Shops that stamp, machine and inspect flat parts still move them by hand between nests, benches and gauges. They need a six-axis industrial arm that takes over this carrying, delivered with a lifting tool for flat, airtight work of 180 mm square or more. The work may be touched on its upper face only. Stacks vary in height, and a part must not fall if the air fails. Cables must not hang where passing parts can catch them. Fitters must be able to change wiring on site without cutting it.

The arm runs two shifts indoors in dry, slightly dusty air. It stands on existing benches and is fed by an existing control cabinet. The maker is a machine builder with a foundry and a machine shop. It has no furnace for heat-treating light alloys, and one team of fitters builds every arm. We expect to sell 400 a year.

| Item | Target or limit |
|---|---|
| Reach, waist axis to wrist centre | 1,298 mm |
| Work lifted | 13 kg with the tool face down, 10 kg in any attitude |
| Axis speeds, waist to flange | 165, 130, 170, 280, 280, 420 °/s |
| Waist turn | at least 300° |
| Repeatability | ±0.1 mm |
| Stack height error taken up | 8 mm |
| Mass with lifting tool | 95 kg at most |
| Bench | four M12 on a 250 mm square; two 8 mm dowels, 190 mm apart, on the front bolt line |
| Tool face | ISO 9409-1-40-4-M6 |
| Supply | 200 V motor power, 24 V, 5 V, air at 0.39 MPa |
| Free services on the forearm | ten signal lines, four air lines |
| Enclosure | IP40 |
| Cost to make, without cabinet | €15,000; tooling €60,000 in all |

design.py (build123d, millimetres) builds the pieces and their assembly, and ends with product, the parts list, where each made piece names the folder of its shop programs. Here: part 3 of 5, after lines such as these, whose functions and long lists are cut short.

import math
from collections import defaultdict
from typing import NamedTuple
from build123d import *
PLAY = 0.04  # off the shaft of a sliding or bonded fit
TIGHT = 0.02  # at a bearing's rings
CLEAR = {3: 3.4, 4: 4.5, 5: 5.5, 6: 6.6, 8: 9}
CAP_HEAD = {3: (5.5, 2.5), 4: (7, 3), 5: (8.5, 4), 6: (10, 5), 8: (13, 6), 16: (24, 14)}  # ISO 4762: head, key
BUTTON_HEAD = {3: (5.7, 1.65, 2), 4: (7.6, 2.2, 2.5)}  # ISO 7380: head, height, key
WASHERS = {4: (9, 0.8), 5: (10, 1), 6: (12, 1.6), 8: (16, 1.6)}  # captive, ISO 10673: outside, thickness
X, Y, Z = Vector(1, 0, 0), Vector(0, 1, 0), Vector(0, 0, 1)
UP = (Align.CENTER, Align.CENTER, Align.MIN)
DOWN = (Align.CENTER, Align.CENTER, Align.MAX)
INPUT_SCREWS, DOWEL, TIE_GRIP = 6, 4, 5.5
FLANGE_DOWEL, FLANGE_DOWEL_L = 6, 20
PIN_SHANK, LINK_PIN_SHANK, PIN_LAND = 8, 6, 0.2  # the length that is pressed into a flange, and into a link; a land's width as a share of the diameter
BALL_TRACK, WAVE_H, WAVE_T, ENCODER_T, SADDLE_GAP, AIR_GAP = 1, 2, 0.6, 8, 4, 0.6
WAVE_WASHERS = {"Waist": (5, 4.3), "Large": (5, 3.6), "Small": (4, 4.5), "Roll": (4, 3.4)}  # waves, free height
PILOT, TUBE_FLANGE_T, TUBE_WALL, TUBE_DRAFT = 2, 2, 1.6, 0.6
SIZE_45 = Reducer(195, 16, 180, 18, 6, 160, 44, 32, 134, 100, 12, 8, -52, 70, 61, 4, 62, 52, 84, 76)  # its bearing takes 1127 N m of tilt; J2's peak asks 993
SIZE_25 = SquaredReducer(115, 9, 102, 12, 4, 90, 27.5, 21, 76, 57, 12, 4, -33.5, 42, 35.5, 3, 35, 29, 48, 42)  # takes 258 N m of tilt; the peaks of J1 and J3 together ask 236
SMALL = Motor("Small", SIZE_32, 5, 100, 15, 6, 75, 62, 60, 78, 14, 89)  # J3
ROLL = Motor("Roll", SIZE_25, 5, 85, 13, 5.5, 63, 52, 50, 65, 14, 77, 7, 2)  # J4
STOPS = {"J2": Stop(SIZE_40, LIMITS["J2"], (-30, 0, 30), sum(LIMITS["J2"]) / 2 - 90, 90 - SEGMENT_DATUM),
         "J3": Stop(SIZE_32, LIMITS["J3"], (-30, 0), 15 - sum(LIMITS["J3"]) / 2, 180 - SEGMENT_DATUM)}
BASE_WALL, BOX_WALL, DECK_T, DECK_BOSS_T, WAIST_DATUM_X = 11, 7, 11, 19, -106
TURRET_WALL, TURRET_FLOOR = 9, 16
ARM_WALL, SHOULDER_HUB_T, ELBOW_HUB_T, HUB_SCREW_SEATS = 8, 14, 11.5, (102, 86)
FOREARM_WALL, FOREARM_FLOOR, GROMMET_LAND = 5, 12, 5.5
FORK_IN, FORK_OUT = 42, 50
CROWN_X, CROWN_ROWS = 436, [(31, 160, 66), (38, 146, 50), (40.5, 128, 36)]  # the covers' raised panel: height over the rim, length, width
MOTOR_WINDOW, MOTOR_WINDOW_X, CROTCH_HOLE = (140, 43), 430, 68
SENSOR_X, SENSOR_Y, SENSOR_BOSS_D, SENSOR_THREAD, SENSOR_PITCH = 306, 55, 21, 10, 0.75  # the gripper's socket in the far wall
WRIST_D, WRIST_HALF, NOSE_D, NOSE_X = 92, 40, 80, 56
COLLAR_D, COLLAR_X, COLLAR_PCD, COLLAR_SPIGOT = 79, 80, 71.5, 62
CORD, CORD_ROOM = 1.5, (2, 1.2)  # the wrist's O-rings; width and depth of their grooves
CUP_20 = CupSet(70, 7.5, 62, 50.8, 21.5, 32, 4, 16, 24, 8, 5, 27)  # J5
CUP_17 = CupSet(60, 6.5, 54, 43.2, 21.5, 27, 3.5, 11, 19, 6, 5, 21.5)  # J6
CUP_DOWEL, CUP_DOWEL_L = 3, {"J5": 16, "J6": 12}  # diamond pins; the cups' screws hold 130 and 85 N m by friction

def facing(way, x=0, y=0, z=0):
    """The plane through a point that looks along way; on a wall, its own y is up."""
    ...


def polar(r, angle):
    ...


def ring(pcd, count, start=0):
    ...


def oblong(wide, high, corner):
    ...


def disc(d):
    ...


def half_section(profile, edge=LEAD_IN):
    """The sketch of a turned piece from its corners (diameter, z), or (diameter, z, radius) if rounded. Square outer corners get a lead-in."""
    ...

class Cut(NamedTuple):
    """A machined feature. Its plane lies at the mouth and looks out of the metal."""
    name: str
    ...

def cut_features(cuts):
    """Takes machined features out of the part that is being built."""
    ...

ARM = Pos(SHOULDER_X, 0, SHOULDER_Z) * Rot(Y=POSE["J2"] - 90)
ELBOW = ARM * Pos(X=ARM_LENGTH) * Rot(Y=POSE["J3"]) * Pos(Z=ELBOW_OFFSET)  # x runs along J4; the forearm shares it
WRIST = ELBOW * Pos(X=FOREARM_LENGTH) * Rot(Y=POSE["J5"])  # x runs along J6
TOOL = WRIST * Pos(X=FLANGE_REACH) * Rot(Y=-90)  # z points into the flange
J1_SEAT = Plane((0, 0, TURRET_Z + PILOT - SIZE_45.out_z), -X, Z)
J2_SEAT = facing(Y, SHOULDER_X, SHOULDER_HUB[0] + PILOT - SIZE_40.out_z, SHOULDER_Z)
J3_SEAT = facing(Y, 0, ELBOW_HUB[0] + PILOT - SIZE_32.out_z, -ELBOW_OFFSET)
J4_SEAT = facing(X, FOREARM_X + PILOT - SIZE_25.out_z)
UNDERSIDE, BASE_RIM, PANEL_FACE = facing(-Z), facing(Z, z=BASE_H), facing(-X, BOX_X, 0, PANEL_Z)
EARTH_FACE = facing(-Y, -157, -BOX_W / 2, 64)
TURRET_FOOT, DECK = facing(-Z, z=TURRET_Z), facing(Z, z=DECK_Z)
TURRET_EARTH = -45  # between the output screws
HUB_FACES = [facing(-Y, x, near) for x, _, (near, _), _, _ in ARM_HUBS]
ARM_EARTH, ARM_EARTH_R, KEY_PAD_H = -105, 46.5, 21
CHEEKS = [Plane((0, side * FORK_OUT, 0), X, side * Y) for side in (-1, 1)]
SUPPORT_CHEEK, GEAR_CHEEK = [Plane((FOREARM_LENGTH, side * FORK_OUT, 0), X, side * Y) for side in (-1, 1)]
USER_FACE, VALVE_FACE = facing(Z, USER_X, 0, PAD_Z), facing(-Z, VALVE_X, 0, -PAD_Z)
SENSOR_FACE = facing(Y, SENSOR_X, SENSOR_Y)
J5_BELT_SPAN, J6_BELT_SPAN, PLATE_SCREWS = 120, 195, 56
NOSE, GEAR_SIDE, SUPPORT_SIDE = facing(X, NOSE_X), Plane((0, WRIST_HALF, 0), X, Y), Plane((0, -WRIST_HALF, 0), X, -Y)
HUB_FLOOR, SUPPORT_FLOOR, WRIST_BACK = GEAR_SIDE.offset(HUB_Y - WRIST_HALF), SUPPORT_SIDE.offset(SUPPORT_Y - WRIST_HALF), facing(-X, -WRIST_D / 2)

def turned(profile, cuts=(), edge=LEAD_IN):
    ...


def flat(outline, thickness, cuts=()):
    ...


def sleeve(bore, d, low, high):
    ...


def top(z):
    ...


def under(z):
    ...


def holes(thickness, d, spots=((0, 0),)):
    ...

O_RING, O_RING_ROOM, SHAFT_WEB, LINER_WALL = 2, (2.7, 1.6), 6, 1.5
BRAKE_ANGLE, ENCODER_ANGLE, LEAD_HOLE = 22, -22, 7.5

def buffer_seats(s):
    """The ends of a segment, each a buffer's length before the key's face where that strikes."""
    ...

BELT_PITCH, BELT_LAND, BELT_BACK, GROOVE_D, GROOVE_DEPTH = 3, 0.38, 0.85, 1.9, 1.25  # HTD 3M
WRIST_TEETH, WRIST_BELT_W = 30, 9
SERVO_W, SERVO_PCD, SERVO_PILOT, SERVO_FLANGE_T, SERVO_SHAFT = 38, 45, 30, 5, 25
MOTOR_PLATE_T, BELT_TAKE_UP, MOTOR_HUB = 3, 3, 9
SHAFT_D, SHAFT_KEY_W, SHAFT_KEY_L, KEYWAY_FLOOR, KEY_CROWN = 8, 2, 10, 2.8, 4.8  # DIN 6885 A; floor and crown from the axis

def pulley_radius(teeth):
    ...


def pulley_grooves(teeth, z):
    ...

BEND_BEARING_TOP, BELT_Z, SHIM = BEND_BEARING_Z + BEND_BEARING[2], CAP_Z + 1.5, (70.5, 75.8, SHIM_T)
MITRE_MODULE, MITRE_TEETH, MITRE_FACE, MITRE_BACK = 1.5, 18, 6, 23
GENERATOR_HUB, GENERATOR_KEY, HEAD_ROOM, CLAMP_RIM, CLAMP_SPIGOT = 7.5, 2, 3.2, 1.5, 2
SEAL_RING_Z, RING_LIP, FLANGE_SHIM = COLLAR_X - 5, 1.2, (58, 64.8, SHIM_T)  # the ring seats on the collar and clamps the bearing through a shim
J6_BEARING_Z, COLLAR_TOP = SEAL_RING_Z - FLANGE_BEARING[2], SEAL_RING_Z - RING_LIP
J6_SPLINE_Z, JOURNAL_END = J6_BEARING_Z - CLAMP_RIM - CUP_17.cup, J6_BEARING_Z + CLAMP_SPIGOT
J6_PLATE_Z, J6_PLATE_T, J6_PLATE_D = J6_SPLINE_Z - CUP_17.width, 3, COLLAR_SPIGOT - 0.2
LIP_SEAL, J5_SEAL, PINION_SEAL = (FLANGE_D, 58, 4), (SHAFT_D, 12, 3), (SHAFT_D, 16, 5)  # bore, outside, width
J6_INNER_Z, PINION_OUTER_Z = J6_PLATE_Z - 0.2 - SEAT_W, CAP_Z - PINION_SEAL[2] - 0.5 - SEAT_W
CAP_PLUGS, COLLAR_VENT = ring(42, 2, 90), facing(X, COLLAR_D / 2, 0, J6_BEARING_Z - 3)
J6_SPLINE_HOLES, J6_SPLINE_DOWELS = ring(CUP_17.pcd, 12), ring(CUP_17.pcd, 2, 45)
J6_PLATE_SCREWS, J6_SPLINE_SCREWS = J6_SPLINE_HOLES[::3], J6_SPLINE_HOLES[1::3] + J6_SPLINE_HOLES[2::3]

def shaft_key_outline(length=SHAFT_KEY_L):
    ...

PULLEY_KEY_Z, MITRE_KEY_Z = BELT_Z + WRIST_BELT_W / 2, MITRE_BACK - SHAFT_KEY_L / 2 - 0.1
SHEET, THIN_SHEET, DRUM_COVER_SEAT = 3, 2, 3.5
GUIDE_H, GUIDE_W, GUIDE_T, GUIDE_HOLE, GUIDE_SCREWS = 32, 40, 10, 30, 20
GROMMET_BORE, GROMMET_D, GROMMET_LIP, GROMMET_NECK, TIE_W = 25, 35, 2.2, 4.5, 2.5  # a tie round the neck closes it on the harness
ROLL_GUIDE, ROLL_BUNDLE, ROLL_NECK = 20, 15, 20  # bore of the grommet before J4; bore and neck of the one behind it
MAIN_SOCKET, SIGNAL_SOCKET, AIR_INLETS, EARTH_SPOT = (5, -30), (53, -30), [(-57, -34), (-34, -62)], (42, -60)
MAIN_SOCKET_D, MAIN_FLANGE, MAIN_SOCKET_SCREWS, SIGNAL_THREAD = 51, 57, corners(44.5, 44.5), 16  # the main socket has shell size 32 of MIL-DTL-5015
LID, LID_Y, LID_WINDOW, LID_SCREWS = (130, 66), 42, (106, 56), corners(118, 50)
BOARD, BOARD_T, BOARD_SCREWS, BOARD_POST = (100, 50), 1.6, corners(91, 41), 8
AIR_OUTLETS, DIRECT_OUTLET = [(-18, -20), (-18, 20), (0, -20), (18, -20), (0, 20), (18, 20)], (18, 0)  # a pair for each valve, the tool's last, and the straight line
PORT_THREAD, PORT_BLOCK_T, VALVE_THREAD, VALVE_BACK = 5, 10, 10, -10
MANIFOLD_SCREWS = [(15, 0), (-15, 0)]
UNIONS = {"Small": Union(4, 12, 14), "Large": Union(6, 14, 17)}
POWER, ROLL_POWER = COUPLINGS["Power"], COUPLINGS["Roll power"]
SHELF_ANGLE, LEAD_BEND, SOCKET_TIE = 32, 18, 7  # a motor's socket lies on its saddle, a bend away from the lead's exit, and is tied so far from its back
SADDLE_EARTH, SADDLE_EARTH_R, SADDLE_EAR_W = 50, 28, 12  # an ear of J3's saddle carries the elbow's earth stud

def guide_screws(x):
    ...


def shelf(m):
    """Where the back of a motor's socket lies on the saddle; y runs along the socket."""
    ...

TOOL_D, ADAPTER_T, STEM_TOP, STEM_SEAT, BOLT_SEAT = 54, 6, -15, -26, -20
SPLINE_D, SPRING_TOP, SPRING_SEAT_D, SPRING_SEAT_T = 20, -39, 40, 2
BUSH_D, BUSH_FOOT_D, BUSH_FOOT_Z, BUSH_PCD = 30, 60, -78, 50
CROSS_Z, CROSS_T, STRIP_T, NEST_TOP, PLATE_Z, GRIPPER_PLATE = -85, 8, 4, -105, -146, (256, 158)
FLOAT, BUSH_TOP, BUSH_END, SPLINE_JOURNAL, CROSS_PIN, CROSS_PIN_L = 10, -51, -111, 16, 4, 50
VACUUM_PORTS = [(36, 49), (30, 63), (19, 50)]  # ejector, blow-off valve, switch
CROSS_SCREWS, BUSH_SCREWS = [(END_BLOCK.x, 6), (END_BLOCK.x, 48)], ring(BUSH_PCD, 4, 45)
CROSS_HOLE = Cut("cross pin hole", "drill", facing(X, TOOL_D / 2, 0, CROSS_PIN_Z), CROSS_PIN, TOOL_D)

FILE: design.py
# ================================================================ bought: reducers
RUN = 0.9  # between the turning parts of a unit, on the diameter


def output_threads(g):
    return [Cut("output threads", "tap", top(g.out_z), g.out_screw, 1.75 * g.out_screw, ring(g.out_pcd, g.out_count))]


def input_threads(g):
    return [Cut("input threads", "tap", under(g.in_z), g.in_screw, 4.5, ring(g.in_pcd, INPUT_SCREWS))]


def flange_cuts(g, stop=None):
    """For the motor's two tie screws and the clocking pin; at a stop, for the segment's dowels and the heads that the key passes over."""
    cuts = [holes(g.flange_t, CLEAR[4], g.ties), Cut("counterbores", "bore", top(TIE_GRIP), 8, 0, g.ties, g.flange_t), holes(g.flange_t, FLANGE_DOWEL, [g.clock])]
    if stop:
        cuts += [holes(g.flange_t, FLANGE_DOWEL - TIGHT, stop.dowels[:1]), holes(g.flange_t, FLANGE_DOWEL, stop.dowels[1:]),
                 Cut("counterbores", "bore", top(g.flange_t), CAP_HEAD[g.screw][0] + 1, g.screw, stop.passed)]
    return cuts


def make_reducer_housing(g, cuts=()):
    rim, body = g.out_z - PILOT - 1, g.body_d - PLAY
    return turned([(g.shaft_d + RUN, -g.depth), (body, -g.depth), (body, 0), (g.flange_d, 0), (g.flange_d, g.flange_t), (body, g.flange_t), (body, rim),
                   (g.out_d + RUN, rim), (g.out_d + RUN, 2), (g.shaft_d + RUN, 2)], [holes(g.flange_t, CLEAR[g.screw], g.spots), *cuts])


def make_reducer_output(g):
    return turned(sleeve(g.shaft_d + RUN, g.out_d - PLAY, 2.3, g.out_z), [*output_threads(g), Cut("dowel hole", "drill", top(g.out_z), DOWEL, DOWEL + 0.5, [g.dowel])])


def make_reducer_input(g):
    return turned([(g.bore, g.in_z), (g.in_d - PLAY, g.in_z), (g.in_d - PLAY, -g.depth - 0.4), (g.shaft_d, -g.depth - 0.4), (g.shaft_d, g.out_z - 0.5), (g.bore, g.out_z - 0.5)], input_threads(g))


def set_thread(z, radius):
    return [Cut("set screw thread", "tap", facing(X, radius, 0, z), 3, radius - KEY_CROWN)]


def hub_keyway(low, high):
    return Cut("keyway", "pocket", top(high), oblong(KEY_CROWN + 0.2, SHAFT_KEY_W, 0.1), high - low, [(KEY_CROWN / 2 + 0.1, 0)])


SPLINE_THREADS = [Cut("threads", "tap", top(CUP_20.width), 3, CUP_20.width, ring(CUP_20.pcd, 12))]
SPLINE_HOLES = [holes(CUP_17.width, CLEAR[3], J6_SPLINE_HOLES), holes(CUP_17.width, CUP_DOWEL, J6_SPLINE_DOWELS)]
GENERATOR_THREAD, MITRE_THREAD = set_thread(-GENERATOR_KEY, 9), set_thread(MITRE_KEY_Z, 9)
WRIST_PULLEY_THREAD, MOTOR_PULLEY_THREAD = set_thread(0, 14), set_thread(-MOTOR_HUB / 2, 9)
HUB_BORE = SHAFT_D + TIGHT


def make_circular_spline(c, cuts):
    return turned(sleeve(c.teeth_d + 0.1, c.d - PLAY, 0, c.width), cuts)  # without its fine teeth


def make_flexspline(c):
    d, low = c.teeth_d - 0.3, -c.cup
    return turned([(c.boss_bore, low), (c.boss_d, low), (c.boss_d, low + 0.6), (d - 0.5, low + 0.6, 2), (d - 0.5, -0.5), (d, 0), (d, c.width), (d - 1.7, c.width), (d - 1.7, low + 1.2, 1.4),
                   (c.boss_d, low + 1.2), (c.boss_d, low + c.boss_t), (c.boss_bore, low + c.boss_t)],
                  [Cut("boss holes", "drill", under(low), CLEAR[c.boss_screw], c.boss_t, c.screws), Cut("dowel holes", "drill", under(low), CUP_DOWEL, c.boss_t, c.dowels)], 0)


def make_wave_generator(c):
    d, race, face = c.teeth_d - 2.2, round(0.82 * c.teeth_d), c.width - 0.3
    with BuildPart() as generator:
        add(turned([(HUB_BORE, -GENERATOR_HUB), (18, -GENERATOR_HUB), (18, 0), (d, 0), (d, face), (race + 3, face), (race + 3, 3), (race - 3, 3), (race - 3, face),
                    (11, face), (11, c.width + 0.2), (HUB_BORE, c.width + 0.2)], [*GENERATOR_THREAD, hub_keyway(-GENERATOR_HUB, c.width + 1)], 0))
        with Locations(top(3.2)):
            with PolarLocations(race / 2, 19):  # balls of the thin bearing
                Sphere(1.8)
    return generator.part


# ================================================================ bought: motors, brakes and encoders
PLUG_L, PLUG_NOSE = 7, 5
SERVO_STACKS, SERVO_BRAKE_L, SERVO_ENCODER_L = {150: 64, 100: 52}, 28, 20
SERVO_SOCKETS = {name: facing(-Z, SERVO_W / 2 + 4.5, y, -28) for name, y in (("Servo plug", -11.5), ("Plug", 7))}
DISC_Z, DISC_T, DISC_SCREW_Z = -1.5, 2.2, -5.8


def keyed(d):
    """Round, with a flat."""
    with BuildSketch() as sketch:
        Circle(d / 2)
        split(bisect_by=Plane.YZ.offset(0.4 * d), keep=Keep.BOTTOM)
    return sketch.sketch


# Body and nose. Each circuit has a plug of its own, which mates with no other socket.
PLUGS = {"Plug": (disc(7), keyed(5)), "Signal plug": (disc(12), keyed(10)), "Sensor plug": (disc(8), keyed(6.5)), "Servo plug": (oblong(8, 14, 1), oblong(6.8, 12.6, 0.3)),
         "Brake plug": (oblong(5, 8, 1), oblong(3.6, 6.6, 0.3)), "Valve plug": (oblong(11, 4.5, 1), oblong(9.5, 2.5, 0.3))}


def socket_cut(plug, plane):
    return Cut("socket", "pocket", plane, PLUGS[plug][1], PLUG_NOSE)


def make_plug(name="Plug"):
    body, nose = PLUGS[name]
    with BuildPart() as plug:
        extrude(body, amount=PLUG_L)
        extrude(nose, amount=-PLUG_NOSE)
    return plug.part


def coupling_nose(c):
    return oblong(c.width - 2.6, c.height - 2.6, 0.5)


def make_coupling_socket(c):
    side = c.width / 2
    with BuildPart() as socket:
        with BuildSketch(Plane.XZ):  # on each end, a springy ear before the plate and a stop behind it
            with Locations((side, 0)):
                Polygon((0, 3), (0, 2.2), (0.8, 2.2), (0.8, -1.5), (1.6, -1.5), (1.6, 0), (2.2, 0), (1.2, 3), align=None)
            with Locations((side, -THIN_SHEET)):
                Rectangle(3, 1.5, align=(Align.MIN, Align.MAX))
            mirror(about=Plane.YZ)
        extrude(amount=2, both=True)
        with Locations(top(c.mouth)):
            Box(c.width, c.height, c.socket_l, align=DOWN)
        cut_features([Cut("socket", "pocket", top(c.mouth), coupling_nose(c), PLUG_NOSE)])
    return socket.part


def make_coupling_plug(c):
    with BuildPart() as plug:
        with Locations(top(c.mouth)):
            Box(c.width - 2, c.height - 2, c.plug_l, align=UP)
            with Locations((0, c.height / 2)):  # thumb latch
                Box(4, 2.5, c.plug_l - 2, align=UP)
        extrude(top(c.mouth) * coupling_nose(c), amount=-PLUG_NOSE)
    return plug.part


def make_stator(m):
    with BuildPart() as stator:
        with BuildSketch(top(m.stack_foot)):
            Circle((m.stator_d - PLAY) / 2)
            Circle(m.gap_d / 2, mode=Mode.SUBTRACT)
            with PolarLocations(m.gap_d / 2, 24):  # slot mouths
                Rectangle(5, 2.5, mode=Mode.SUBTRACT)
        extrude(amount=m.stack)
    return stator.part


def make_end_winding(m):
    return turned([(m.gap_d + 2, 0), (m.stator_d - 5, 0), (m.stator_d - 5, m.winding, 3), (m.gap_d + 2, m.winding, 3)], edge=0)


def make_magnet_ring(m):
    return turned(sleeve(m.rotor_bore, m.gap_d - 2 * AIR_GAP, m.stack_foot, m.stack_top))


def tail_socket(m, angle):
    """On the rim; but J4's drive has to pass its narrow seat, so there both sockets lie in the encoder's back face."""
    if m is ROLL:
        return facing(-Z, *polar(m.tail_pcd / 2 + 2, angle), -ENCODER_T - m.brake_t * (angle == BRAKE_ANGLE))
    return facing(-Z, *polar(m.tail_pcd / 2 + 10.5, angle), -7)


def tail_case(m, thickness, angle, plug):
    """The case of a hollow brake or encoder: a ring with a pilot, a slot for its disc and a socket. Its notches let it off past the posts and the motor's lead."""
    bore, slot, socket = m.journal + 5, m.tail_pcd - 12, tail_socket(m, angle)
    pilot, high, low = m.bearing_d - TIGHT, DISC_Z + 0.1, DISC_Z - DISC_T - 0.1
    with BuildPart() as case:
        add(turned([(bore, PILOT), (pilot, PILOT), (pilot, 0), (m.tail_pcd + 12, 0), (m.tail_pcd + 12, -thickness), (bore, -thickness), (bore, low), (slot, low), (slot, high), (bore, high)]))
        with Locations(socket):
            Cylinder(5, -socket.origin.Z - 1, align=DOWN)
        with BuildSketch():
            with PolarLocations(m.tail_pcd / 2 + 5, 3, -90, 270):
                SlotCenterToCenter(10, 9)
        extrude(amount=-thickness, mode=Mode.SUBTRACT)
        cut_features([socket_cut(plug, socket), Cut("screw holes", "drill", top(0), CLEAR[4], thickness, ring(m.tail_pcd, 4, 45))])
    return case.part


def make_brake(m):
    with BuildPart() as brake:
        add(tail_case(m, m.brake_t, BRAKE_ANGLE, "Brake plug"))
        cut_features([Cut("encoder seat", "seat", under(-m.brake_t), m.bearing_d, PILOT + 0.2)])
    return brake.part


def make_encoder(m):
    with BuildPart() as encoder:
        add(tail_case(m, ENCODER_T, ENCODER_ANGLE, "Plug"))
        cut_features([Cut("way to the hub's screw", "drill", facing(X, m.tail_pcd / 2, 0, DISC_SCREW_Z), CLEAR[3], m.tail_pcd / 2 - m.flat)])
        if m is ROLL:
            cut_features([Cut("way for the brake's socket", "drill", tail_socket(m, BRAKE_ANGLE).offset(-m.brake_t), 11, ENCODER_T)])
    return encoder.part


def disc_thread(m):
    return [Cut("set screw thread", "tap", facing(X, m.journal / 2 + 1.5, 0, DISC_SCREW_Z), 3, m.journal / 2 + 1.5 - m.flat)]


def make_tail_disc(m, cuts=()):
    """The friction disc of a brake, which floats along the shaft's flat, or the code disc of an encoder, which a set screw holds on it."""
    bore, hub, rim, end = m.journal - 2, m.journal + 3, m.tail_pcd - 14, -ENCODER_T
    with BuildPart() as wheel:
        add(turned([(0, -0.5), (hub, -0.5), (hub, DISC_Z), (rim, DISC_Z), (rim, DISC_Z - DISC_T), (hub, DISC_Z - DISC_T), (hub, end), (0, end)], cuts, 0))
        with BuildSketch():
            Circle(bore / 2)
            split(bisect_by=Plane.YZ.offset(m.flat), keep=Keep.BOTTOM)
        extrude(amount=end, mode=Mode.SUBTRACT)
    return wheel.part


def make_wave_washer(m):
    """At its working height."""
    wave, count = (WAVE_H - WAVE_T) / 2, WAVE_WASHERS[m.size][0]
    rims = [Edge.make_spline([(*polar(d / 2, phase / count), wave + polar(wave, phase)[0]) for phase in range(0, 360 * count, 30)], periodic=True) for d in (m.bearing_d - 7, m.bearing_d - 0.6)]
    with BuildPart() as washer:
        extrude(Face.make_surface_from_curves(*rims), amount=WAVE_T, dir=Z)
    return washer.part


def servo_section(z):
    with BuildSketch(top(z)) as sketch:
        Rectangle(SERVO_W, SERVO_W)
        with PolarLocations(SERVO_PCD / 2 + 1.5, 4, 45):  # room for the flange screws
            Circle(5, mode=Mode.SUBTRACT)
    return sketch.sketch


def make_servo_stator(watts):
    with BuildPart() as case:
        extrude(oblong(SERVO_W, SERVO_W, 3.2), amount=-SERVO_FLANGE_T)
        extrude(servo_section(-SERVO_FLANGE_T), amount=SERVO_FLANGE_T - SERVO_STACKS[watts])
        Cylinder(SERVO_PILOT / 2, 2.5, align=UP)
        with Locations(SERVO_SOCKETS["Servo plug"]):
            Box(9.4, 15, 14, align=DOWN)
        with Locations(SERVO_SOCKETS["Plug"]):
            Cylinder(4.7, 14, align=DOWN)
        cut_features([socket_cut(*socket) for socket in SERVO_SOCKETS.items()])
        cut_features([Cut("flange holes", "drill", top(0), CLEAR[3], SERVO_FLANGE_T, ring(SERVO_PCD, 4, 45)),
                      Cut("bearings", "bore", top(3), SHAFT_D + 0.1, SERVO_STACKS[watts] + 3), Cut("air gap", "bore", top(-10), 20, SERVO_STACKS[watts] - 18)])
    return case.part


def make_servo_rotor(watts):
    back, end = 8.2 - SERVO_STACKS[watts], -SERVO_STACKS[watts] - SERVO_BRAKE_L - 8
    with BuildPart() as rotor:
        add(turned([(0, end), (SHAFT_D, end), (SHAFT_D, back), (19, back), (19, -10.2), (SHAFT_D, -10.2), (SHAFT_D, SERVO_SHAFT), (0, SERVO_SHAFT)]))
        extrude(facing(X, KEYWAY_FLOOR, 0, SERVO_SHAFT - 11) * shaft_key_outline(20), amount=SHAFT_KEY_W)  # its key
    return rotor.part


def make_servo_brake():
    with BuildPart() as brake:
        extrude(servo_section(0), amount=-SERVO_BRAKE_L)
        Hole(SHAFT_D / 2 + 0.3)
    return brake.part


def make_servo_encoder():
    with BuildPart() as encoder:
        extrude(servo_section(-SERVO_BRAKE_L), amount=-SERVO_ENCODER_L)
        with Locations(top(-SERVO_BRAKE_L)):
            Hole(SHAFT_D / 2 + 0.3, 9)
    return encoder.part


# ================================================================ bought: belts, gears, bearings and seals
def make_motor_pulley():
    """Its two flanges guide the belt."""
    d, face = 2 * pulley_radius(WRIST_TEETH), WRIST_BELT_W + 1
    with BuildPart() as pulley:
        add(turned([(HUB_BORE, -MOTOR_HUB), (18, -MOTOR_HUB), (18, 0), (d + 4, 0), (d + 4, 1), (d, 1), (d, face + 1), (d + 4, face + 1), (d + 4, face + 2), (HUB_BORE, face + 2)],
                   [*MOTOR_PULLEY_THREAD, hub_keyway(-MOTOR_HUB, face + 2)], 0))
        extrude(pulley_grooves(WRIST_TEETH, 1), amount=face, mode=Mode.SUBTRACT)
    return pulley.part


def make_wrist_pulley():
    """Without flanges, so that the belt slides on from the end."""
    half = WRIST_BELT_W / 2 + 1
    with BuildPart() as pulley:
        add(turned(sleeve(HUB_BORE, 2 * pulley_radius(WRIST_TEETH), -half, half), [*WRIST_PULLEY_THREAD, hub_keyway(-half, half)], 0))
        extrude(pulley_grooves(WRIST_TEETH, 0), amount=half, both=True, mode=Mode.SUBTRACT)
    return pulley.part


def make_belt(distance):
    """Round a pulley at the origin and another along x."""
    # The teeth are left off
    d = 2 * pulley_radius(WRIST_TEETH)
    with BuildPart() as belt:
        with BuildSketch(), Locations((distance / 2, 0)):
            SlotCenterToCenter(distance, d + 2 * (BELT_LAND + BELT_BACK))
            SlotCenterToCenter(distance, d, mode=Mode.SUBTRACT)
        extrude(amount=WRIST_BELT_W)
    return belt.part


def make_mitre_gear():
    """Its cone's apex is the origin."""
    cone = MITRE_MODULE * MITRE_TEETH / math.sqrt(2)
    toe = 1 - MITRE_FACE / cone
    flank = [(-1.5, 0.92), (-0.6, 0.89), (0, 0.75), (0.5, 0.57), (1, 0.33)]  # height over the pitch cone and half thickness, in modules
    root_r, root_z = (cone - 1.25 * MITRE_MODULE) / math.sqrt(2), (cone + 1.25 * MITRE_MODULE) / math.sqrt(2)
    with BuildPart() as tooth:
        for share in (toe, 1):
            with BuildSketch(Plane((X + Z).normalized() * cone * share, X - Z, X + Z)):
                size = MITRE_MODULE * share
                Polygon(*[(h * size, -w * size) for h, w in flank], *[(h * size, w * size) for h, w in flank[::-1]], align=None)
        loft(ruled=True)
    with BuildPart() as gear:
        add(turned([(HUB_BORE, toe * root_z - 0.2), (2 * toe * root_r - 0.3, toe * root_z - 0.2), (2 * root_r + 0.3, root_z + 0.2), (21, root_z + 1.5), (18, root_z + 1.5),
                    (18, MITRE_BACK - 1), (11, MITRE_BACK - 1), (11, MITRE_BACK), (HUB_BORE, MITRE_BACK)], [*MITRE_THREAD, hub_keyway(0, MITRE_BACK)], 0))
        with PolarLocations(0, MITRE_TEETH):
            add(tooth.part)
    return gear.part


def ball_track(d, width, depth):
    return [(d, width / 2 - 2 * depth), (d - 2 * depth, width / 2 - depth), (d - 2 * depth, width / 2 + depth), (d, width / 2 + 2 * depth)] if depth else []


def make_inner_ring(bore, d, width, track=0):
    land = bore + 0.4 * (d - bore)
    return turned([(bore, 0), (land, 0), *ball_track(land, width, track), (land, width), (bore, width)])


def make_outer_ring(bore, d, width, track=0):
    """With the seals, which hide the rolling elements."""
    lip, land = bore + 0.4 * (d - bore) + 0.1, d - 0.35 * (d - bore)
    balls = ball_track(lip, width, track)[::-1]
    return turned([(land, 0), (d, 0), (d, width), (land, width), (land, width - 0.4), (lip, width - 0.4), *balls, (lip, 0.4), (land, 0.4)])


def make_o_ring(bore, cord=O_RING):
    with BuildPart() as o_ring:
        Torus((bore + cord) / 2, cord / 2)
    return o_ring.part


def make_lip_seal(bore, d, width):
    case, lip, step = d + 0.2, bore - 0.4, (d - bore) / 4  # free sizes
    return turned([(case, 0), (case, width), (bore + step, width), (lip, 1.5), (lip, 0.5), (bore + step, 0.5), (bore + 2 * step, width - 1), (d - step, width - 1), (d - step, 0)], edge=0)


def make_shaft_key():
    return flat(shaft_key_outline(), SHAFT_KEY_W)


# ================================================================ bought: sockets, air and fasteners
TAG_T, TAG_L, SOCKET_BACK, SENSOR_BACK, SENSOR_PLUG_END = 0.8, 14, -14, -12, 28
FITTINGS, FITTING_THREAD_L = {"Small": (4, 10, 16.7), "Large": (6, 12, 19)}, 4  # straight push-in fittings: tube, hexagon, height
KNOB_SEAT, SPINDLE = Plane((0, 14, 40), Z, Y), (3, 8)
MANIFOLD_THREADS = [Cut("threads", "tap", under(0), 3, 7, MANIFOLD_SCREWS)]
MANIFOLD, MANIFOLD_PORTS = (46, 40, 27), [(x, y) for y in (-13, 0, 13) for x in (-4, 4)]
MANIFOLD_INLET, MANIFOLD_SOCKET = (-16, 0), facing(Z, -16, 13, MANIFOLD[2])


def make_main_socket():
    with BuildPart() as socket:
        add(flat(oblong(MAIN_FLANGE, MAIN_FLANGE, 4), 3, [holes(3, CLEAR[4], MAIN_SOCKET_SCREWS)]))
        add(turned(sleeve(0, MAIN_SOCKET_D, -14, 20)))
    return socket.part


def make_main_plug():
    return turned([(0, 20), (MAIN_SOCKET_D, 20), (MAIN_SOCKET_D, 7), (56, 7), (56, 26), (44, 26), (44, 60), (30, 70), (30, 82), (0, 82)], edge=1)


def make_signal_socket():
    """The harness plugs into its back."""
    return turned([(0, SOCKET_BACK), (SIGNAL_THREAD, SOCKET_BACK), (SIGNAL_THREAD, 0), (22, 0), (22, 3), (15, 3), (15, 12), (0, 12)], [socket_cut("Signal plug", under(SOCKET_BACK))])


def make_sensor_socket():
    """M8, to IEC 61076-2-104. The harness plugs into its back."""
    return turned([(0, SENSOR_BACK), (SENSOR_THREAD, SENSOR_BACK), (SENSOR_THREAD, 0), (13, 0), (13, 3), (8, 3), (8, -4), (0, -4)], [socket_cut("Sensor plug", under(SENSOR_BACK))])


def make_switch_plug():
    return turned([(0, -3.5), (8, -3.5), (8, 3), (10, 3), (10, 9), (9, 9), (9, 20), (6, SENSOR_PLUG_END), (0, SENSOR_PLUG_END)])


def make_nut(d, across, height=3):
    with BuildPart() as nut:
        with BuildSketch():
            RegularPolygon(across / 2, 6, major_radius=False, rotation=30)
            Circle(d / 2, mode=Mode.SUBTRACT)
        extrude(amount=height)
    return nut.part


def make_user_cap():
    return turned([(0, 12), (15, 12), (15, 4), (19, 4), (19, 13), (25, 17), (25, 20), (0, 20)])


def make_signal_cap():
    return turned([(0, 12), (15, 12), (15, 4), (31, 4), (31, 28, 4), (0, 28)])


def make_union_nut(u):
    return make_nut(u.thread, u.across, 4)


def make_union(u):
    with BuildPart() as union:
        add(turned([(u.tube, u.back), (u.tube + 5, u.back), (u.tube + 5, u.back + 3), (u.thread, u.back + 3), (u.thread, u.front - 3), (u.tube + 5, u.front - 3), (u.tube + 5, u.front), (u.tube, u.front)]))
        add(make_union_nut(u))
    return union.part


def make_push_in_fitting(tube, across, height):
    body = across - 0.2
    with BuildPart() as fitting:
        add(turned([(2.5, -FITTING_THREAD_L), (PORT_THREAD, -FITTING_THREAD_L), (PORT_THREAD, 0), (body, 0), (body, height - 2.4), (body - 1, height - 2.4), (body - 1, height), (tube, height), (tube, 3), (2.5, 3)], edge=0.3))
        add(make_nut(body - 1, across, 4))
    return fitting.part


def make_air_cap():
    u = UNIONS["Large"]
    return turned([(0, u.front - 15), (u.tube, u.front - 15), (u.tube, u.front), (12, u.front), (12, 15), (20, 15), (20, 36, 2), (0, 36)])


def make_air_valve():
    with BuildPart() as valve:
        add(turned([(0, VALVE_BACK), (VALVE_THREAD, VALVE_BACK), (VALVE_THREAD, 0), (14, 0), (14, 58), (0, 58)]))
        with Locations((0, -2, 34)):
            Box(22, 32, 34)
        with Locations(Plane((0, -17, 43), X, -Y)):  # filter bowl
            Cylinder(10, 22, align=UP)
        with Locations(KNOB_SEAT):
            Cylinder(*SPINDLE, align=UP)
        Hole(2)
    return valve.part


def make_air_valve_knob():
    with BuildPart() as knob:
        with BuildSketch(KNOB_SEAT):
            SlotOverall(28, 16)
        extrude(amount=12, taper=5)
        with Locations(KNOB_SEAT):
            Cylinder(*SPINDLE, align=UP, mode=Mode.SUBTRACT)
    return knob.part


def make_valve_manifold():
    length, width, height = MANIFOLD
    with BuildPart() as manifold:
        Box(length, width, 12, align=UP)
        with GridLocations(0, 13, 1, 3):  # two double-solenoid valves and the tool's twin valve
            Box(length - 2, 11, height, align=UP)
        cut_features([*MANIFOLD_THREADS, socket_cut("Valve plug", MANIFOLD_SOCKET), Cut("push-in ports", "drill", top(height), 4.2, 8, MANIFOLD_PORTS + [MANIFOLD_INLET])])
    return manifold.part


def make_ring_terminal():
    with BuildPart() as terminal:
        Cylinder(4, TAG_T, align=UP)
        Box(TAG_L, 4, TAG_T, align=(Align.MIN, Align.CENTER, Align.MIN))
        with Locations((TAG_L - 3, 0, 0)):
            Box(6, 4, 4, align=UP)
        Hole(2.15)
    return terminal.part


def make_eye_bolt():
    with BuildPart() as bolt:  # DIN 580 M10
        add(turned([(0, -17), (10, -17), (10, 0), (25, 0), (25, 3), (16, 8), (0, 8)], edge=0))
        with Locations((0, 0, 23.5)):
            Torus(17.5, 5, rotation=(90, 0, 0))
    return bolt.part


def make_standoff(d, length, stud):
    with BuildPart() as post:
        with BuildSketch():
            RegularPolygon(CAP_HEAD[d][0] / 2, 6, major_radius=False)
        extrude(amount=length)
        with Locations(top(length)):
            Hole(d / 2, 10)
        if stud:
            Cylinder(d / 2, stud, align=DOWN)
    return post.part


def make_spacer(screw, d, height):
    return turned(sleeve(screw + 0.3, d, 0, height), edge=0)


def make_washer(bore, d, thickness):
    return turned(sleeve(bore, d, 0, thickness), edge=0)


def make_grommet(panel, bore=GROMMET_BORE):
    # The slit that lets the leads in is left off
    end = panel + GROMMET_NECK
    return turned([(bore, -GROMMET_LIP), (GROMMET_D, -GROMMET_LIP, 1.5), (GROMMET_D, 0), (GUIDE_HOLE, 0), (GUIDE_HOLE, panel), (GROMMET_D, panel), (GROMMET_D, end), (bore, end, 3)], edge=0)


def make_harness_tie(d=GROMMET_D):
    with BuildPart() as tie:
        add(make_washer(d, d + 2, TIE_W))
        with Locations((-d / 2 - 2.5, 0, TIE_W / 2)):
            Box(4, 4.5, TIE_W + 1.5)
    return tie.part


def make_socket_tie():
    """Round a motor's socket and the shelf under it."""
    with BuildPart() as tie:
        with BuildSketch(), Locations((0, -THIN_SHEET / 2)):
            RectangleRounded(POWER.width + 2, POWER.height + THIN_SHEET + 2, 1)
            Rectangle(POWER.width, POWER.height + THIN_SHEET, mode=Mode.SUBTRACT)
        extrude(amount=TIE_W / 2, both=True)
        with Locations((-POWER.width / 2 - 2.5, 3)):
            Box(4, 4.5, TIE_W + 1.5)
    return tie.part


def make_roll_grommet():
    """Sits in the forearm's floor. A tie round its neck makes the leads turn with the forearm."""
    # The slit that lets the leads in is left off
    hole, lip, end = SIZE_25.way, SIZE_25.way + 5, GROMMET_LAND + GROMMET_LIP
    return turned([(ROLL_BUNDLE, -GROMMET_LIP, 3), (lip, -GROMMET_LIP, 1.5), (lip, 0), (hole + 0.3, 0), (hole + 0.3, GROMMET_LAND), (lip, GROMMET_LAND), (lip, end),
                   (ROLL_NECK, end), (ROLL_NECK, end + GROMMET_NECK), (ROLL_BUNDLE, end + GROMMET_NECK, 1.5)], edge=0)


ELBOW_PORT, CLIP_H, CLIP_LANES = (18.5, 0, 12), 5, (-5.5, 0, 5.5)
NON_RETURN_H, EJECTOR_H, BLOW_OFF_H, SWITCH_H = 16, 48, 32, 40
VACUUM_FOOT = [(2.5, -SHEET), (PORT_THREAD, -SHEET), (PORT_THREAD, 0)]


def make_push_in_elbow():
    """Its body swivels on the threaded stud."""
    reach, _, height = ELBOW_PORT
    with BuildPart() as elbow:
        add(turned([(0, -FITTING_THREAD_L), (PORT_THREAD, -FITTING_THREAD_L), (PORT_THREAD, 4), (10.5, 4), (10.5, height + 5.5, 3), (0, height + 5.5)]))
        add(make_nut(PORT_THREAD, 8, 4))
        with Locations(facing(X, z=height)):
            Cylinder(4.9, reach, align=UP)
        cut_features([Cut("bore", "drill", under(-FITTING_THREAD_L), 2.5, height + 5), Cut("bore", "drill", facing(X, *ELBOW_PORT), 4.2, reach)])
    return elbow.part


def make_ejector():
    """Air comes in at the top, draws through the threaded foot, and leaves by the side."""
    return turned([*VACUUM_FOOT, (9, 0), (9, 6), (11, 6), (11, EJECTOR_H), (4.2, EJECTOR_H), (4.2, EJECTOR_H - 14), (0.7, EJECTOR_H - 16), (0.7, 24), (2.5, 24)],
                  [Cut("exhaust", "drill", facing(Y, 0, 5.5, 16), 2, 5.5)], 0.3)


def vacuum_fitting(d, height, bore):
    """A round body on a hexagon, screwed into the gripper's plate."""
    # Poppets and the switch's cell are left out
    with BuildPart() as fitting:
        add(turned([*VACUUM_FOOT, (d - 0.2, 0), (d - 0.2, height), *bore], edge=0.3))
        add(make_nut(d - 2, d, 5))
    return fitting.part


def make_non_return_valve():
    return vacuum_fitting(11, NON_RETURN_H, [(PORT_THREAD, NON_RETURN_H), (PORT_THREAD, NON_RETURN_H - 5), (2.5, NON_RETURN_H - 5)])


def make_blow_off_valve():
    return vacuum_fitting(10, BLOW_OFF_H, [(4.2, BLOW_OFF_H), (4.2, BLOW_OFF_H - 14), (2.5, BLOW_OFF_H - 14)])


def make_vacuum_switch():
    return vacuum_fitting(13, SWITCH_H, [(0, SWITCH_H), (0, 6), (2.5, 6)])

def make_hose_clip():
    """Takes two hoses and the switch's lead side by side."""
    with BuildPart() as clip:
        extrude(oblong(16, 24, 2), amount=1.5)
        Box(8, 19, CLIP_H + 3, align=UP)
        with Locations(*[facing(X, 0, y, CLIP_H) for y in CLIP_LANES]):
            Cylinder(2.05, 8, mode=Mode.SUBTRACT)
            Box(3, CLIP_H, 8, align=(Align.CENTER, Align.MIN, Align.CENTER), mode=Mode.SUBTRACT)
    return clip.part


def make_blanking_grommet():
    """Shuts the hole in the fork through which J4's screws are driven."""
    d, depth = CROTCH_HOLE, -FOREARM_WALL - 1
    return turned([(0, 0), (d - 6, 0), (d - 6, depth - 4), (d - 1, depth - 4), (d + 3, depth - 1), (d + 0.3, depth), (d + 0.3, 0), (d + 6, 0), (d + 6, 2, 1), (0, 2)], edge=0)


def make_pin(d, length):
    return turned(sleeve(0, d, 0, length))


def make_diamond_pin(d, length, shank=PIN_SHANK):
    """Its shank, below z = 0, is a press fit. Its head slides on two lands and is relieved along x."""
    r, half, head = (d - PLAY) / 2, PIN_LAND * d / 2, length - shank
    slope = math.tan(math.radians(30))
    waist = half + slope * math.sqrt(r * r - half * half)
    with BuildPart() as pin:
        revolve(half_section(sleeve(0, 2 * r, -shank, head)), Axis.Z)
        with BuildSketch():
            Polygon((waist, 0), (0, waist / slope), (-waist, 0), (0, -waist / slope), align=None)
        extrude(amount=head, mode=Mode.INTERSECT)
        revolve(half_section(sleeve(0, d + TIGHT, -shank, 0)), Axis.Z)
    return pin.part


def make_cross_pin():
    """A slotted spring pin, as driven."""
    with BuildPart() as pin:
        add(turned(sleeve(CROSS_PIN - 1.6, CROSS_PIN, -CROSS_PIN_L / 2, CROSS_PIN_L / 2)))
        Box(0.3, CROSS_PIN, CROSS_PIN_L, align=(Align.CENTER, Align.MIN, Align.CENTER), mode=Mode.SUBTRACT)
    return pin.part


RELEASE_THREAD = [Cut("thread", "tap", under(BUSH_END), 6, 30)]


def spline_section(z, play=0):
    """Round, with four ball tracks."""
    with BuildSketch(top(z)) as sketch:
        Circle(SPLINE_D / 2 + play)
        with PolarLocations(SPLINE_D / 2, 4, 45):
            Circle(1.5, mode=Mode.SUBTRACT)
    return sketch.sketch


def make_spline_shaft():
    journal = SPLINE_JOURNAL + 2 * TIGHT
    with BuildPart() as shaft:
        extrude(spline_section(BUSH_END), amount=STEM_SEAT - BUSH_END)
        add(turned([(0, STEM_SEAT - 1), (journal, STEM_SEAT - 1), (journal, STEM_TOP - 0.3), (10 - TIGHT, STEM_TOP - 0.3), (10 - TIGHT, STEM_TOP + 5), (0, STEM_TOP + 5)]))
        cut_features([CROSS_HOLE, *RELEASE_THREAD])
    return shaft.part


def make_gripper_bush():
    """The ball spline's nut."""
    with BuildPart() as nut:
        add(turned([(0, BUSH_TOP), (BUSH_D, BUSH_TOP), (BUSH_D, BUSH_FOOT_Z), (BUSH_FOOT_D, BUSH_FOOT_Z), (BUSH_FOOT_D, CROSS_Z), (BUSH_D, CROSS_Z), (BUSH_D, BUSH_END), (0, BUSH_END)],
                   [Cut("flange holes", "drill", under(CROSS_Z), CLEAR[4], BUSH_FOOT_Z - CROSS_Z, BUSH_SCREWS)]))
        extrude(spline_section(BUSH_END, 0.1), amount=BUSH_TOP - BUSH_END, mode=Mode.SUBTRACT)
    return nut.part


SPRING_D, SPRING_WIRE, SPRING_COILS, SPRING_FREE = 36, 3, 3, 62  # 5.8 N/mm, 133 N as fitted


def make_float_spring():
    length, r = SPRING_TOP - BUSH_FOOT_Z, SPRING_D / 2
    with BuildPart() as spring:
        with BuildLine():
            coil = Helix((length - SPRING_WIRE - 0.4) / SPRING_COILS, length - SPRING_WIRE - 0.4, r, center=(0, 0, SPRING_WIRE / 2 + 0.2))
        with BuildSketch(Plane(coil @ 0, z_dir=coil % 0)):
            Circle(SPRING_WIRE / 2)
        sweep(is_frenet=True)
        for z in (0, length - 1):  # closed and ground ends
            add(turned(sleeve(SPRING_D - SPRING_WIRE - 0.4, SPRING_D + SPRING_WIRE + 0.4, z, z + 1), edge=0))
    return spring.part


def make_set_screw(d, length):
    """ISO 4026."""
    with BuildPart() as screw:
        add(turned([(0, -length), (d - 0.7, -length), (d, 0.35 - length), (d, 0), (0, 0)], edge=0))
        with BuildSketch():
            RegularPolygon(d / 4, 6, major_radius=False)
        extrude(amount=-0.65 * d, mode=Mode.SUBTRACT)
    return screw.part


def make_cap_screw(d, length):
    """ISO 4762."""
    head, key = CAP_HEAD[d]
    with BuildPart() as screw:
        add(turned([(0, -length), (d, -length), (d, 0), (head, 0), (head, d), (0, d)], edge=0.1 * d))
        with BuildSketch(top(d)):
            RegularPolygon(key / 2, 6, major_radius=False)
        extrude(amount=-0.55 * d, mode=Mode.SUBTRACT)
    return screw.part


def make_sems_screw(d, length, washer=None):
    """ISO 10644: a cap screw with a captive washer, whose underside is z = 0."""
    across, thickness = washer or WASHERS[d]
    with BuildPart() as screw:
        Cylinder(across / 2, thickness, align=UP)
        with Locations(top(thickness)):
            add(make_cap_screw(d, length))
    return screw.part


def make_button_screw(d, length):
    """ISO 7380."""
    head, height, key = BUTTON_HEAD[d]
    with BuildPart() as screw:
        add(turned([(0, -length), (d - 0.7, -length), (d, 0.35 - length), (d, 0), (head, 0), (head, 0.2 * height), (0.82 * head, 0.65 * height), (0.5 * head, height), (0, height)], edge=0))
        with BuildSketch(top(height)):
            RegularPolygon(key / 2, 6, major_radius=False)
        extrude(amount=-0.6 * height, mode=Mode.SUBTRACT)
    return screw.part


# ================================================================ build sheet: where each copy sits, what it moves with, and when it goes in
PLACES, BODIES, JOINS = defaultdict(list), defaultdict(list, base=[]), []
FLIP = Rot(X=180)


class Bench:
    """A sub-assembly, built step by step. A piece comes from way, in its own frame."""

    def __init__(self, name, body):
        self.name, self.body, self.steps = name, body, []

    def copy(self, name, place, body=None):
        PLACES[name].append(place)
        BODIES[body or self.body].append(f"{name}-{len(PLACES[name])}")
        return BODIES[body or self.body][-1]

    def step(self, copies, place, way=Z, travel=80):
        self.steps.append({"put": copies, **({"from": heading(place, way), "travel": travel} if any("put" in s for s in self.steps) else {})})
        return copies

    def fit(self, name, place, way=Z, travel=80, body=None, **joins):
        (copy,) = self.step([self.copy(name, place, body)], place, way, travel)
        JOINS.extend([copy, other, how] for how, other in joins.items())
        return copy

    def unit(self, parts, place, way=Z, travel=80):
        """The parts of one bought unit, each with its body."""
        return self.step([self.copy(name, place, body) for name, body in parts.items()], place, way, travel)

    def bearing(self, name, place, inner, way=Z, travel=80, outer=None):
        return self.unit({f"{name} inner ring": inner, f"{name} outer ring": outer}, place, way, travel)

    def screws(self, name, place, spots, travel=80, body=None):
        return self.step([self.copy(name, place * Pos(*spot), body) for spot in spots], place, Z, travel)

    def diamond_pins(self, name, place, spots, tight_in, head, way, beside=(0, 0), body=None):
        """Each is pressed in with its head along head, and its relief toward the pilot or dowel beside it."""
        pins = [self.copy(name, place * Plane(spot, Vector(spot) - Vector(beside), head).location, body) for spot in spots]
        JOINS.extend([pin, tight_in, "press"] for pin in self.step(pins, place, way))

    def set_screw(self, shaft, z, body=None, travel=40):
        self.fit("Set screw M3x4", shaft * facing(X, KEY_CROWN + 4, 0, z).location, travel=travel, body=body)

    def keyed_hub(self, name, place, way, shaft, z, body=None, travel=40):
        """A key, the hub, and a set screw that bears on the key."""
        self.fit("Shaft key", shaft * facing(X, KEYWAY_FLOOR, 0, z).location, travel=travel, body=body)
        self.fit(name, place, way, body=body)
        self.set_screw(shaft, z, body, travel)

    def cover(self, name, place, seat, screw, spots):
        self.fit(name, place)
        self.screws(screw, place * Pos(Z=seat), spots)

    def mount(self, other, place, way=Z, travel=80):
        self.steps.append({"group": other.name, "steps": other.steps})
        self.step([f"@{other.name}"], place, way, travel)


def point(place, x=0, y=0, z=0):
    return (place * Pos(x, y, z)).position


def listed(vector):
    return [round(v, 6) for v in vector]


def heading(place, way=Z):
    return listed(point(place, *way) - place.position)


J1_DRIVE, J2_DRIVE, J3_DRIVE, J4_DRIVE = J1_SEAT.location, J2_SEAT.location, ELBOW * J3_SEAT.location, ELBOW * J4_SEAT.location
# through brake and encoder, through the flanges, through the stop segment
DRIVE_SCREWS = {"J1": ("Cap screw M4x16", "Cap screw M6x35"), "J2": ("Cap screw M4x35", "Cap screw M6x25", "Cap screw M6x35"),
                "J3": ("Cap screw M4x30", "Cap screw M5x20", "Cap screw M5x30"), "J4": ("Cap screw M4x30", "Cap screw M4x25")}
SUPPORT_FORK, GEAR_FORK = [ELBOW * cheek.offset(-FORK_OUT).location for cheek in (SUPPORT_CHEEK, GEAR_CHEEK)]
SUPPORT_AXIS, GEAR_AXIS, NOSE_AXIS = [WRIST * plane.location for plane in (SUPPORT_SIDE.offset(-WRIST_HALF), GEAR_SIDE.offset(-WRIST_HALF), facing(X))]
SERVOS = {"J5": GEAR_FORK * Pos(-J5_BELT_SPAN, 0, FORK_OUT) * Rot(Z=180), "J6": SUPPORT_FORK * Pos(-J6_BELT_SPAN, 0, FORK_OUT) * Rot(Z=180)}
PANEL, USER_PAD, VALVES = PANEL_FACE.offset(SHEET).location, ELBOW * USER_FACE.offset(SHEET).location, ELBOW * VALVE_FACE.location * FLIP
JUNCTION, SENSOR_SOCKET = DECK.offset(THIN_SHEET).location, ELBOW * SENSOR_FACE.location
USED_OUTLETS = AIR_OUTLETS[4:]  # both ports of the tool's twin valve; the rest are plugged
HOSE_ELBOWS = [USER_PAD * Pos(*spot) * Rot(Z=90) for spot in USED_OUTLETS]
NON_RETURN, BLOW_OFF, VACUUM_SWITCH = [TOOL * Pos(*spot, PLATE_Z) for spot in VACUUM_PORTS]
EJECTOR = NON_RETURN * Pos(Z=NON_RETURN_H)
HOSE_CLIPS = [ELBOW * CHEEKS[1].location * Pos(x, 0, CROWN_ROWS[-1][0]) for x in (CROWN_X - 45, CROWN_X + 45)]
BATTERY_BOARD = PANEL * Pos(0, LID_Y, -BOARD_POST) * FLIP
EARTH_TAGS = {"panel": PANEL * Pos(*EARTH_SPOT, -SHEET) * FLIP * Rot(Z=180), "base": EARTH_FACE.offset(-BOX_WALL).location * FLIP * Rot(Z=-90),
              "turret": TURRET_FOOT.location * Rot(Z=TURRET_EARTH) * Pos(SIZE_45.out_pcd / 2, 0, -TURRET_FLOOR) * Rot(Y=180),
              "arm": ARM * HUB_FACES[0].location * Rot(Z=ARM_EARTH) * Pos(ARM_EARTH_R, 0, -SHOULDER_HUB_T) * Rot(Y=180),
              "elbow": J3_DRIVE * under(SMALL.back_z - SMALL.post).location * Rot(Z=SADDLE_EARTH) * Pos(SADDLE_EARTH_R, 0, THIN_SHEET) * Rot(Z=-90)}


def fit_reducer(bench, axis, g, seat, face, link, spins):
    """The output stands turned with the link whose face it carries."""
    carries = face * FLIP * Pos(Z=PILOT - g.out_z)
    parts = (("housing", seat, None), ("output", carries, link), ("input", seat, spins))
    bench.step([bench.copy(f"{axis} reducer {part}", place, body) for part, place, body in parts], seat)


def main_drive(axis, m, seat, case, link, face):
    """Reducer, rotor, stator, brake, encoder and saddle, as one cartridge."""
    size, g, spins = m.size, m.gear, f"{axis} rotor"
    rotor = Bench(spins, spins)
    shaft = rotor.fit(f"{size} rotor shaft", seat)
    rotor.fit(f"{size} magnet ring", seat, -Z, glue=shaft)

    stator = Bench(f"{axis} stator", case)
    housing = stator.fit(f"{size} motor housing", seat)
    stator.fit(f"{size} winding liner", seat, travel=110)
    windings = [stator.copy(f"{size} end winding", seat * end) for end in (Pos(Z=m.stack_top), Pos(Z=m.stack_foot) * FLIP)]
    stack = stator.step([stator.copy(f"{size} stator", seat), *windings], seat, travel=110)[0]
    stator.fit(f"{size} O-ring", seat * Pos(Z=-O_RING_ROOM[1] / 2))

    drive = Bench(f"{axis} drive", case)
    fit_reducer(drive, axis, g, seat, face, link, spins)
    drive.diamond_pins("Flange diamond pin", seat, [g.clock], f"{axis} reducer housing-1", -Z, -Z)
    drive.mount(rotor, seat, -Z)
    drive.screws(f"Cap screw M{g.in_screw}x10", seat * under(g.in_z - SHAFT_WEB).location, ring(g.in_pcd, INPUT_SCREWS), 100, spins)
    drive.mount(stator, seat, -Z, 140)
    drive.screws("Cap screw M4x10", seat * Pos(Z=TIE_GRIP), g.ties)
    inner, _ = drive.bearing(f"{size} tail bearing", seat * Pos(Z=m.wall_z - m.bearing_w), spins, -Z)
    drive.fit(f"{size} wave washer", seat * Pos(Z=m.back_z + PILOT), -Z)
    JOINS.extend([[stack, housing, "glue"], [inner, shaft, "press"]])
    drive.screws(f"{size} saddle post", seat * under(m.back_z).location, m.posts)
    encoder = seat * Pos(Z=m.back_z - m.brake_t)
    tail = [("brake", seat * Pos(Z=m.back_z), BRAKE_ANGLE, "Brake plug"), ("encoder", encoder, ENCODER_ANGLE, "Plug")]
    for name, place, angle, plug in tail if m.brake_t else tail[1:]:
        body, _ = drive.unit({f"{size} {name}": case, f"{size} {name} disc": spins}, place, -Z)
        drive.fit(plug, place * tail_socket(m, angle).location, press=body)
    drive.fit("Set screw M3x4", encoder * facing(X, m.flat - PLAY + 4, 0, DISC_SCREW_Z).location, body=spins)
    drive.screws(DRIVE_SCREWS[axis][0], seat * under(m.tail_z).location, ring(m.tail_pcd, 4, 45))
    fit_saddle(drive, m, saddle_seat(m, seat), tied=axis in ("J2", "J3"))
    return drive


def saddle_seat(m, seat):
    return seat * under(m.back_z - m.post).location


def power_socket(m, saddle):
    face = saddle * Pos(Z=THIN_SHEET)
    return face * Pos(*m.lead) * Rot(Z=90) if m is ROLL else face * shelf(m) * facing(Y, 0, -POWER.back, POWER.height / 2).location


def fit_saddle(bench, m, at, tied):
    saddle, power = Bench(f"{m.size.lower()} saddle", bench.body), power_socket(m, at)
    plate = saddle.fit(f"{m.size} harness saddle", at)
    if m is SMALL:
        fit_earth_stud(saddle, EARTH_TAGS["elbow"], THIN_SHEET, "Button screw M4x8")
    grommet = saddle.fit("Small grommet" if m is ROLL else "Large grommet", at, snap=plate)
    if tied:
        saddle.fit("Harness tie", at * Pos(Z=THIN_SHEET + 1), tie=grommet)  # drawn tight once the harness is in
    if m is ROLL:
        saddle.fit("Roll power plug", power, press=saddle.fit("Roll power socket", power, -Z, snap=plate))
    else:
        socket, tie = saddle.fit("Power socket", power, Y), saddle.copy("Socket tie", power * Pos(Z=POWER.back + SOCKET_TIE))
        saddle.steps.append({"put": [tie], "in_place": "tied"})
        JOINS.extend([tie, other, "tie"] for other in (socket, plate))
        saddle.fit("Power plug", power, press=socket)
    bench.mount(saddle, at)
    bench.screws("Button screw M4x8", at * Pos(Z=THIN_SHEET), m.posts)


def fit_drive(bench, axis, m, seat, link, face):
    g, stop, flange = m.gear, STOPS.get(axis), seat * Pos(Z=m.gear.flange_t)
    bench.mount(main_drive(axis, m, seat, bench.body, link, face), seat, travel=200)
    bench.screws(DRIVE_SCREWS[axis][1], *((flange * Pos(Z=-g.screw), stop.passed) if stop else (flange, g.spots)))
    if stop:
        segment = Bench(f"{axis} stop", bench.body)
        steel = segment.fit(f"{axis} stop segment", flange)
        for end in buffer_seats(stop):
            segment.fit("Stop buffer", flange * end.location, glue=steel)
        sunk, reducer = flange * Pos(Z=-FLANGE_DOWEL_L / 2), f"{axis} reducer housing-1"
        bench.fit("Flange dowel", sunk * Pos(*stop.dowels[0]), press=reducer)  # the round one takes a crash
        bench.diamond_pins("Flange diamond pin", sunk * Pos(Z=PIN_SHANK), stop.dowels[1:], reducer, Z, Z, stop.dowels[0])
        bench.mount(segment, flange)
        bench.screws(DRIVE_SCREWS[axis][2], flange * Pos(Z=stop.seat), stop.spots)
    bench.fit(f"{m.size} cable tube", seat, travel=180, body=link)


def pinned_link(name, body, place, *outputs):
    """The bare casting lies on the press and takes a pin for each output (reducer, face), so that no reducer's bearing feels the force."""
    bench = Bench(name.lower(), body)
    casting = bench.fit(name, place)
    for g, face in outputs:
        bench.diamond_pins("Output diamond pin", place * face.offset(-PILOT).location * FLIP, [g.dowel], casting, -Z, -Z)
    return bench


def bolt_link(bench, g, face, wall, screw, travel):
    """The link's pin and pilot slide home on the output. The screws follow."""
    bench.screws(screw, face * under(-wall).location, ring(g.out_pcd, g.out_count), travel)


def fit_earth_tag(bench, tag, travel):
    for k, name in enumerate(("Ring terminal", "Lock washer", "Button screw M4x8")):
        bench.fit(name, tag * Pos(Z=k * TAG_T), travel=travel)


def fit_earth_stud(bench, tag, wall, screw, *way_out):
    """A screw from outside is the stud; the tag goes on it inside."""
    bench.fit(screw, tag * under(-wall).location)
    for k, name in enumerate(("Ring terminal", "Lock washer", "Earth nut")):
        bench.steps.append({"put": [bench.copy(name, tag * Pos(Z=k * TAG_T))], "path": [heading(tag, 50 * Z), *map(listed, way_out)]})


def fit_guide_cover(bench, name, place, x, spots):
    """A cover that carries a harness guide."""
    cover, guide = Bench(f"{name.lower()} {len(PLACES[name]) + 1}", bench.body), place * Plane((x + GUIDE_T / 2, 0, 0), Y, -X).location
    bush = cover.fit("Guide bush", guide * Pos(Y=GUIDE_H), snap=cover.fit("Harness guide", guide))
    cover.fit("Harness tie", guide * Pos(0, GUIDE_H, GUIDE_T + 1), tie=bush)
    cover.fit(name, place)
    cover.screws("Button screw M4x10", place * Pos(Z=SHEET), guide_screws(x))
    bench.mount(cover, place)
    bench.screws("Button screw M4x10", place * Pos(Z=SHEET), spots)


def servo(axis, watts):
    """A motor on its plate. The limp belt is hung on its pulley, and slides over the open end of the driven one as the motor goes in."""
    motor, place, belt_z = Bench(f"{axis} motor", "forearm"), SERVOS[axis], BELT_Z - FORK_OUT
    back = place * Pos(Z=-SERVO_STACKS[watts])
    case = motor.step([motor.copy(f"Servo {watts} W stator", place), motor.copy(f"Servo {watts} W rotor", place * Rot(Z=90), f"{axis} rotor"),
                       motor.copy(f"Servo {watts} W brake", back), motor.copy(f"Servo {watts} W encoder", back)], place)[0]
    for plug, socket in SERVO_SOCKETS.items():
        motor.fit(plug, place * socket.location, travel=100, press=case)
    motor.fit("Motor plate", place)
    motor.screws("Cap screw M3x8", place * under(-SERVO_FLANGE_T).location, ring(SERVO_PCD, 4, 45), 130)
    hub = place * Rot(Z=90) * Pos(Z=belt_z - 1.5)
    motor.fit("Wrist motor pulley", hub, body=f"{axis} rotor")
    motor.set_screw(hub, -MOTOR_HUB / 2, f"{axis} rotor")
    motor.steps.append({"put": [motor.copy(f"{axis} belt", place * Rot(Z=180) * Pos(Z=belt_z))], "in_place": "threaded"})
    return motor


def flange_drive():
    """The J6 cartridge: tool flange, bearing, cup set, input shaft and mitre gear in the collar."""
    at, spins = NOSE_AXIS, "J6 input"
    cup, mesh = at * under(J6_SPLINE_Z).location, at * Rot(Z=180 / MITRE_TEETH)
    output = Bench("J6 output", "flange")
    output.fit("Tool flange", at)
    output.bearing("Flange bearing", at * Pos(Z=J6_BEARING_Z), "flange", -Z, outer="wrist")
    output.fit("Bearing clamp disc", at * Pos(Z=J6_BEARING_Z), -Z)
    boss_top = cup * Pos(Z=CUP_17.boss_t - CUP_17.cup)
    output.diamond_pins("J6 cup dowel", cup * Pos(Z=-CUP_17.cup), CUP_17.dowels, output.fit("J6 flexspline", cup), -Z, Z)
    output.screws("Cap screw M5x14", boss_top, CUP_17.screws)

    feed = Bench("J6 input", spins)
    plate = feed.fit("J6 input plate", at, body="wrist")
    rings = [feed.bearing("Shaft bearing", at * Pos(Z=MITRE_BACK), spins, -Z, outer="wrist")]
    shaft = feed.fit("J6 shaft", mesh)
    rings.append(feed.bearing("Shaft bearing", at * Pos(Z=J6_INNER_Z), spins, outer="wrist"))
    feed.keyed_hub("J6 wave generator", mesh * under(J6_SPLINE_Z).location, -Z, mesh, J6_SPLINE_Z + GENERATOR_KEY)
    feed.keyed_hub("Mitre gear", mesh, -Z, mesh, MITRE_KEY_Z)
    JOINS.extend(join for inner, outer in rings for join in ([inner, shaft, "press"], [outer, plate, "press"]))

    drive = Bench("J6 drive", "wrist")
    drive.fit("Wrist collar", at)
    drive.mount(output, at)
    spline, spline_top = drive.fit("J6 circular spline", cup), cup * Pos(Z=CUP_17.width)
    drive.diamond_pins("J6 cup dowel", spline_top * Pos(Z=-CUP_17.boss_t - 0.2), J6_SPLINE_DOWELS, spline, -Z, Z)
    drive.screws("Cap screw M3x12", spline_top, J6_SPLINE_SCREWS)
    drive.mount(feed, at, -Z)
    drive.screws("Button screw M3x16", at * under(J6_PLATE_Z - J6_PLATE_T).location, J6_PLATE_SCREWS)
    drive.fit("Set screw M4x4", at * COLLAR_VENT.location)
    return drive


def wrist():
    seal = Bench("collar ring", "wrist")
    seal.fit("Lip seal", NOSE_AXIS * Pos(Z=COLLAR_X - LIP_SEAL[2]), press=seal.fit("Collar ring", NOSE_AXIS))
    seal.fit("Flange shim", NOSE_AXIS * Pos(Z=SEAL_RING_Z), -Z)  # picked so that the ring nips the bearing's outer ring by 0.03
    bench = Bench("wrist", "wrist")
    bench.fit("Wrist housing", WRIST)
    bench.fit("Set screw M4x4", WRIST * WRIST_BACK.offset(-0.5).location)
    bench.fit("Collar O-ring", NOSE_AXIS * Pos(Z=NOSE_X - CORD_ROOM[1] / 2))
    bench.mount(flange_drive(), NOSE_AXIS)
    bench.mount(seal, NOSE_AXIS)
    bench.screws("Cap screw M3x30", NOSE_AXIS * Pos(Z=COLLAR_X - HEAD_ROOM), ring(COLLAR_PCD, 8, 22.5))
    return bench
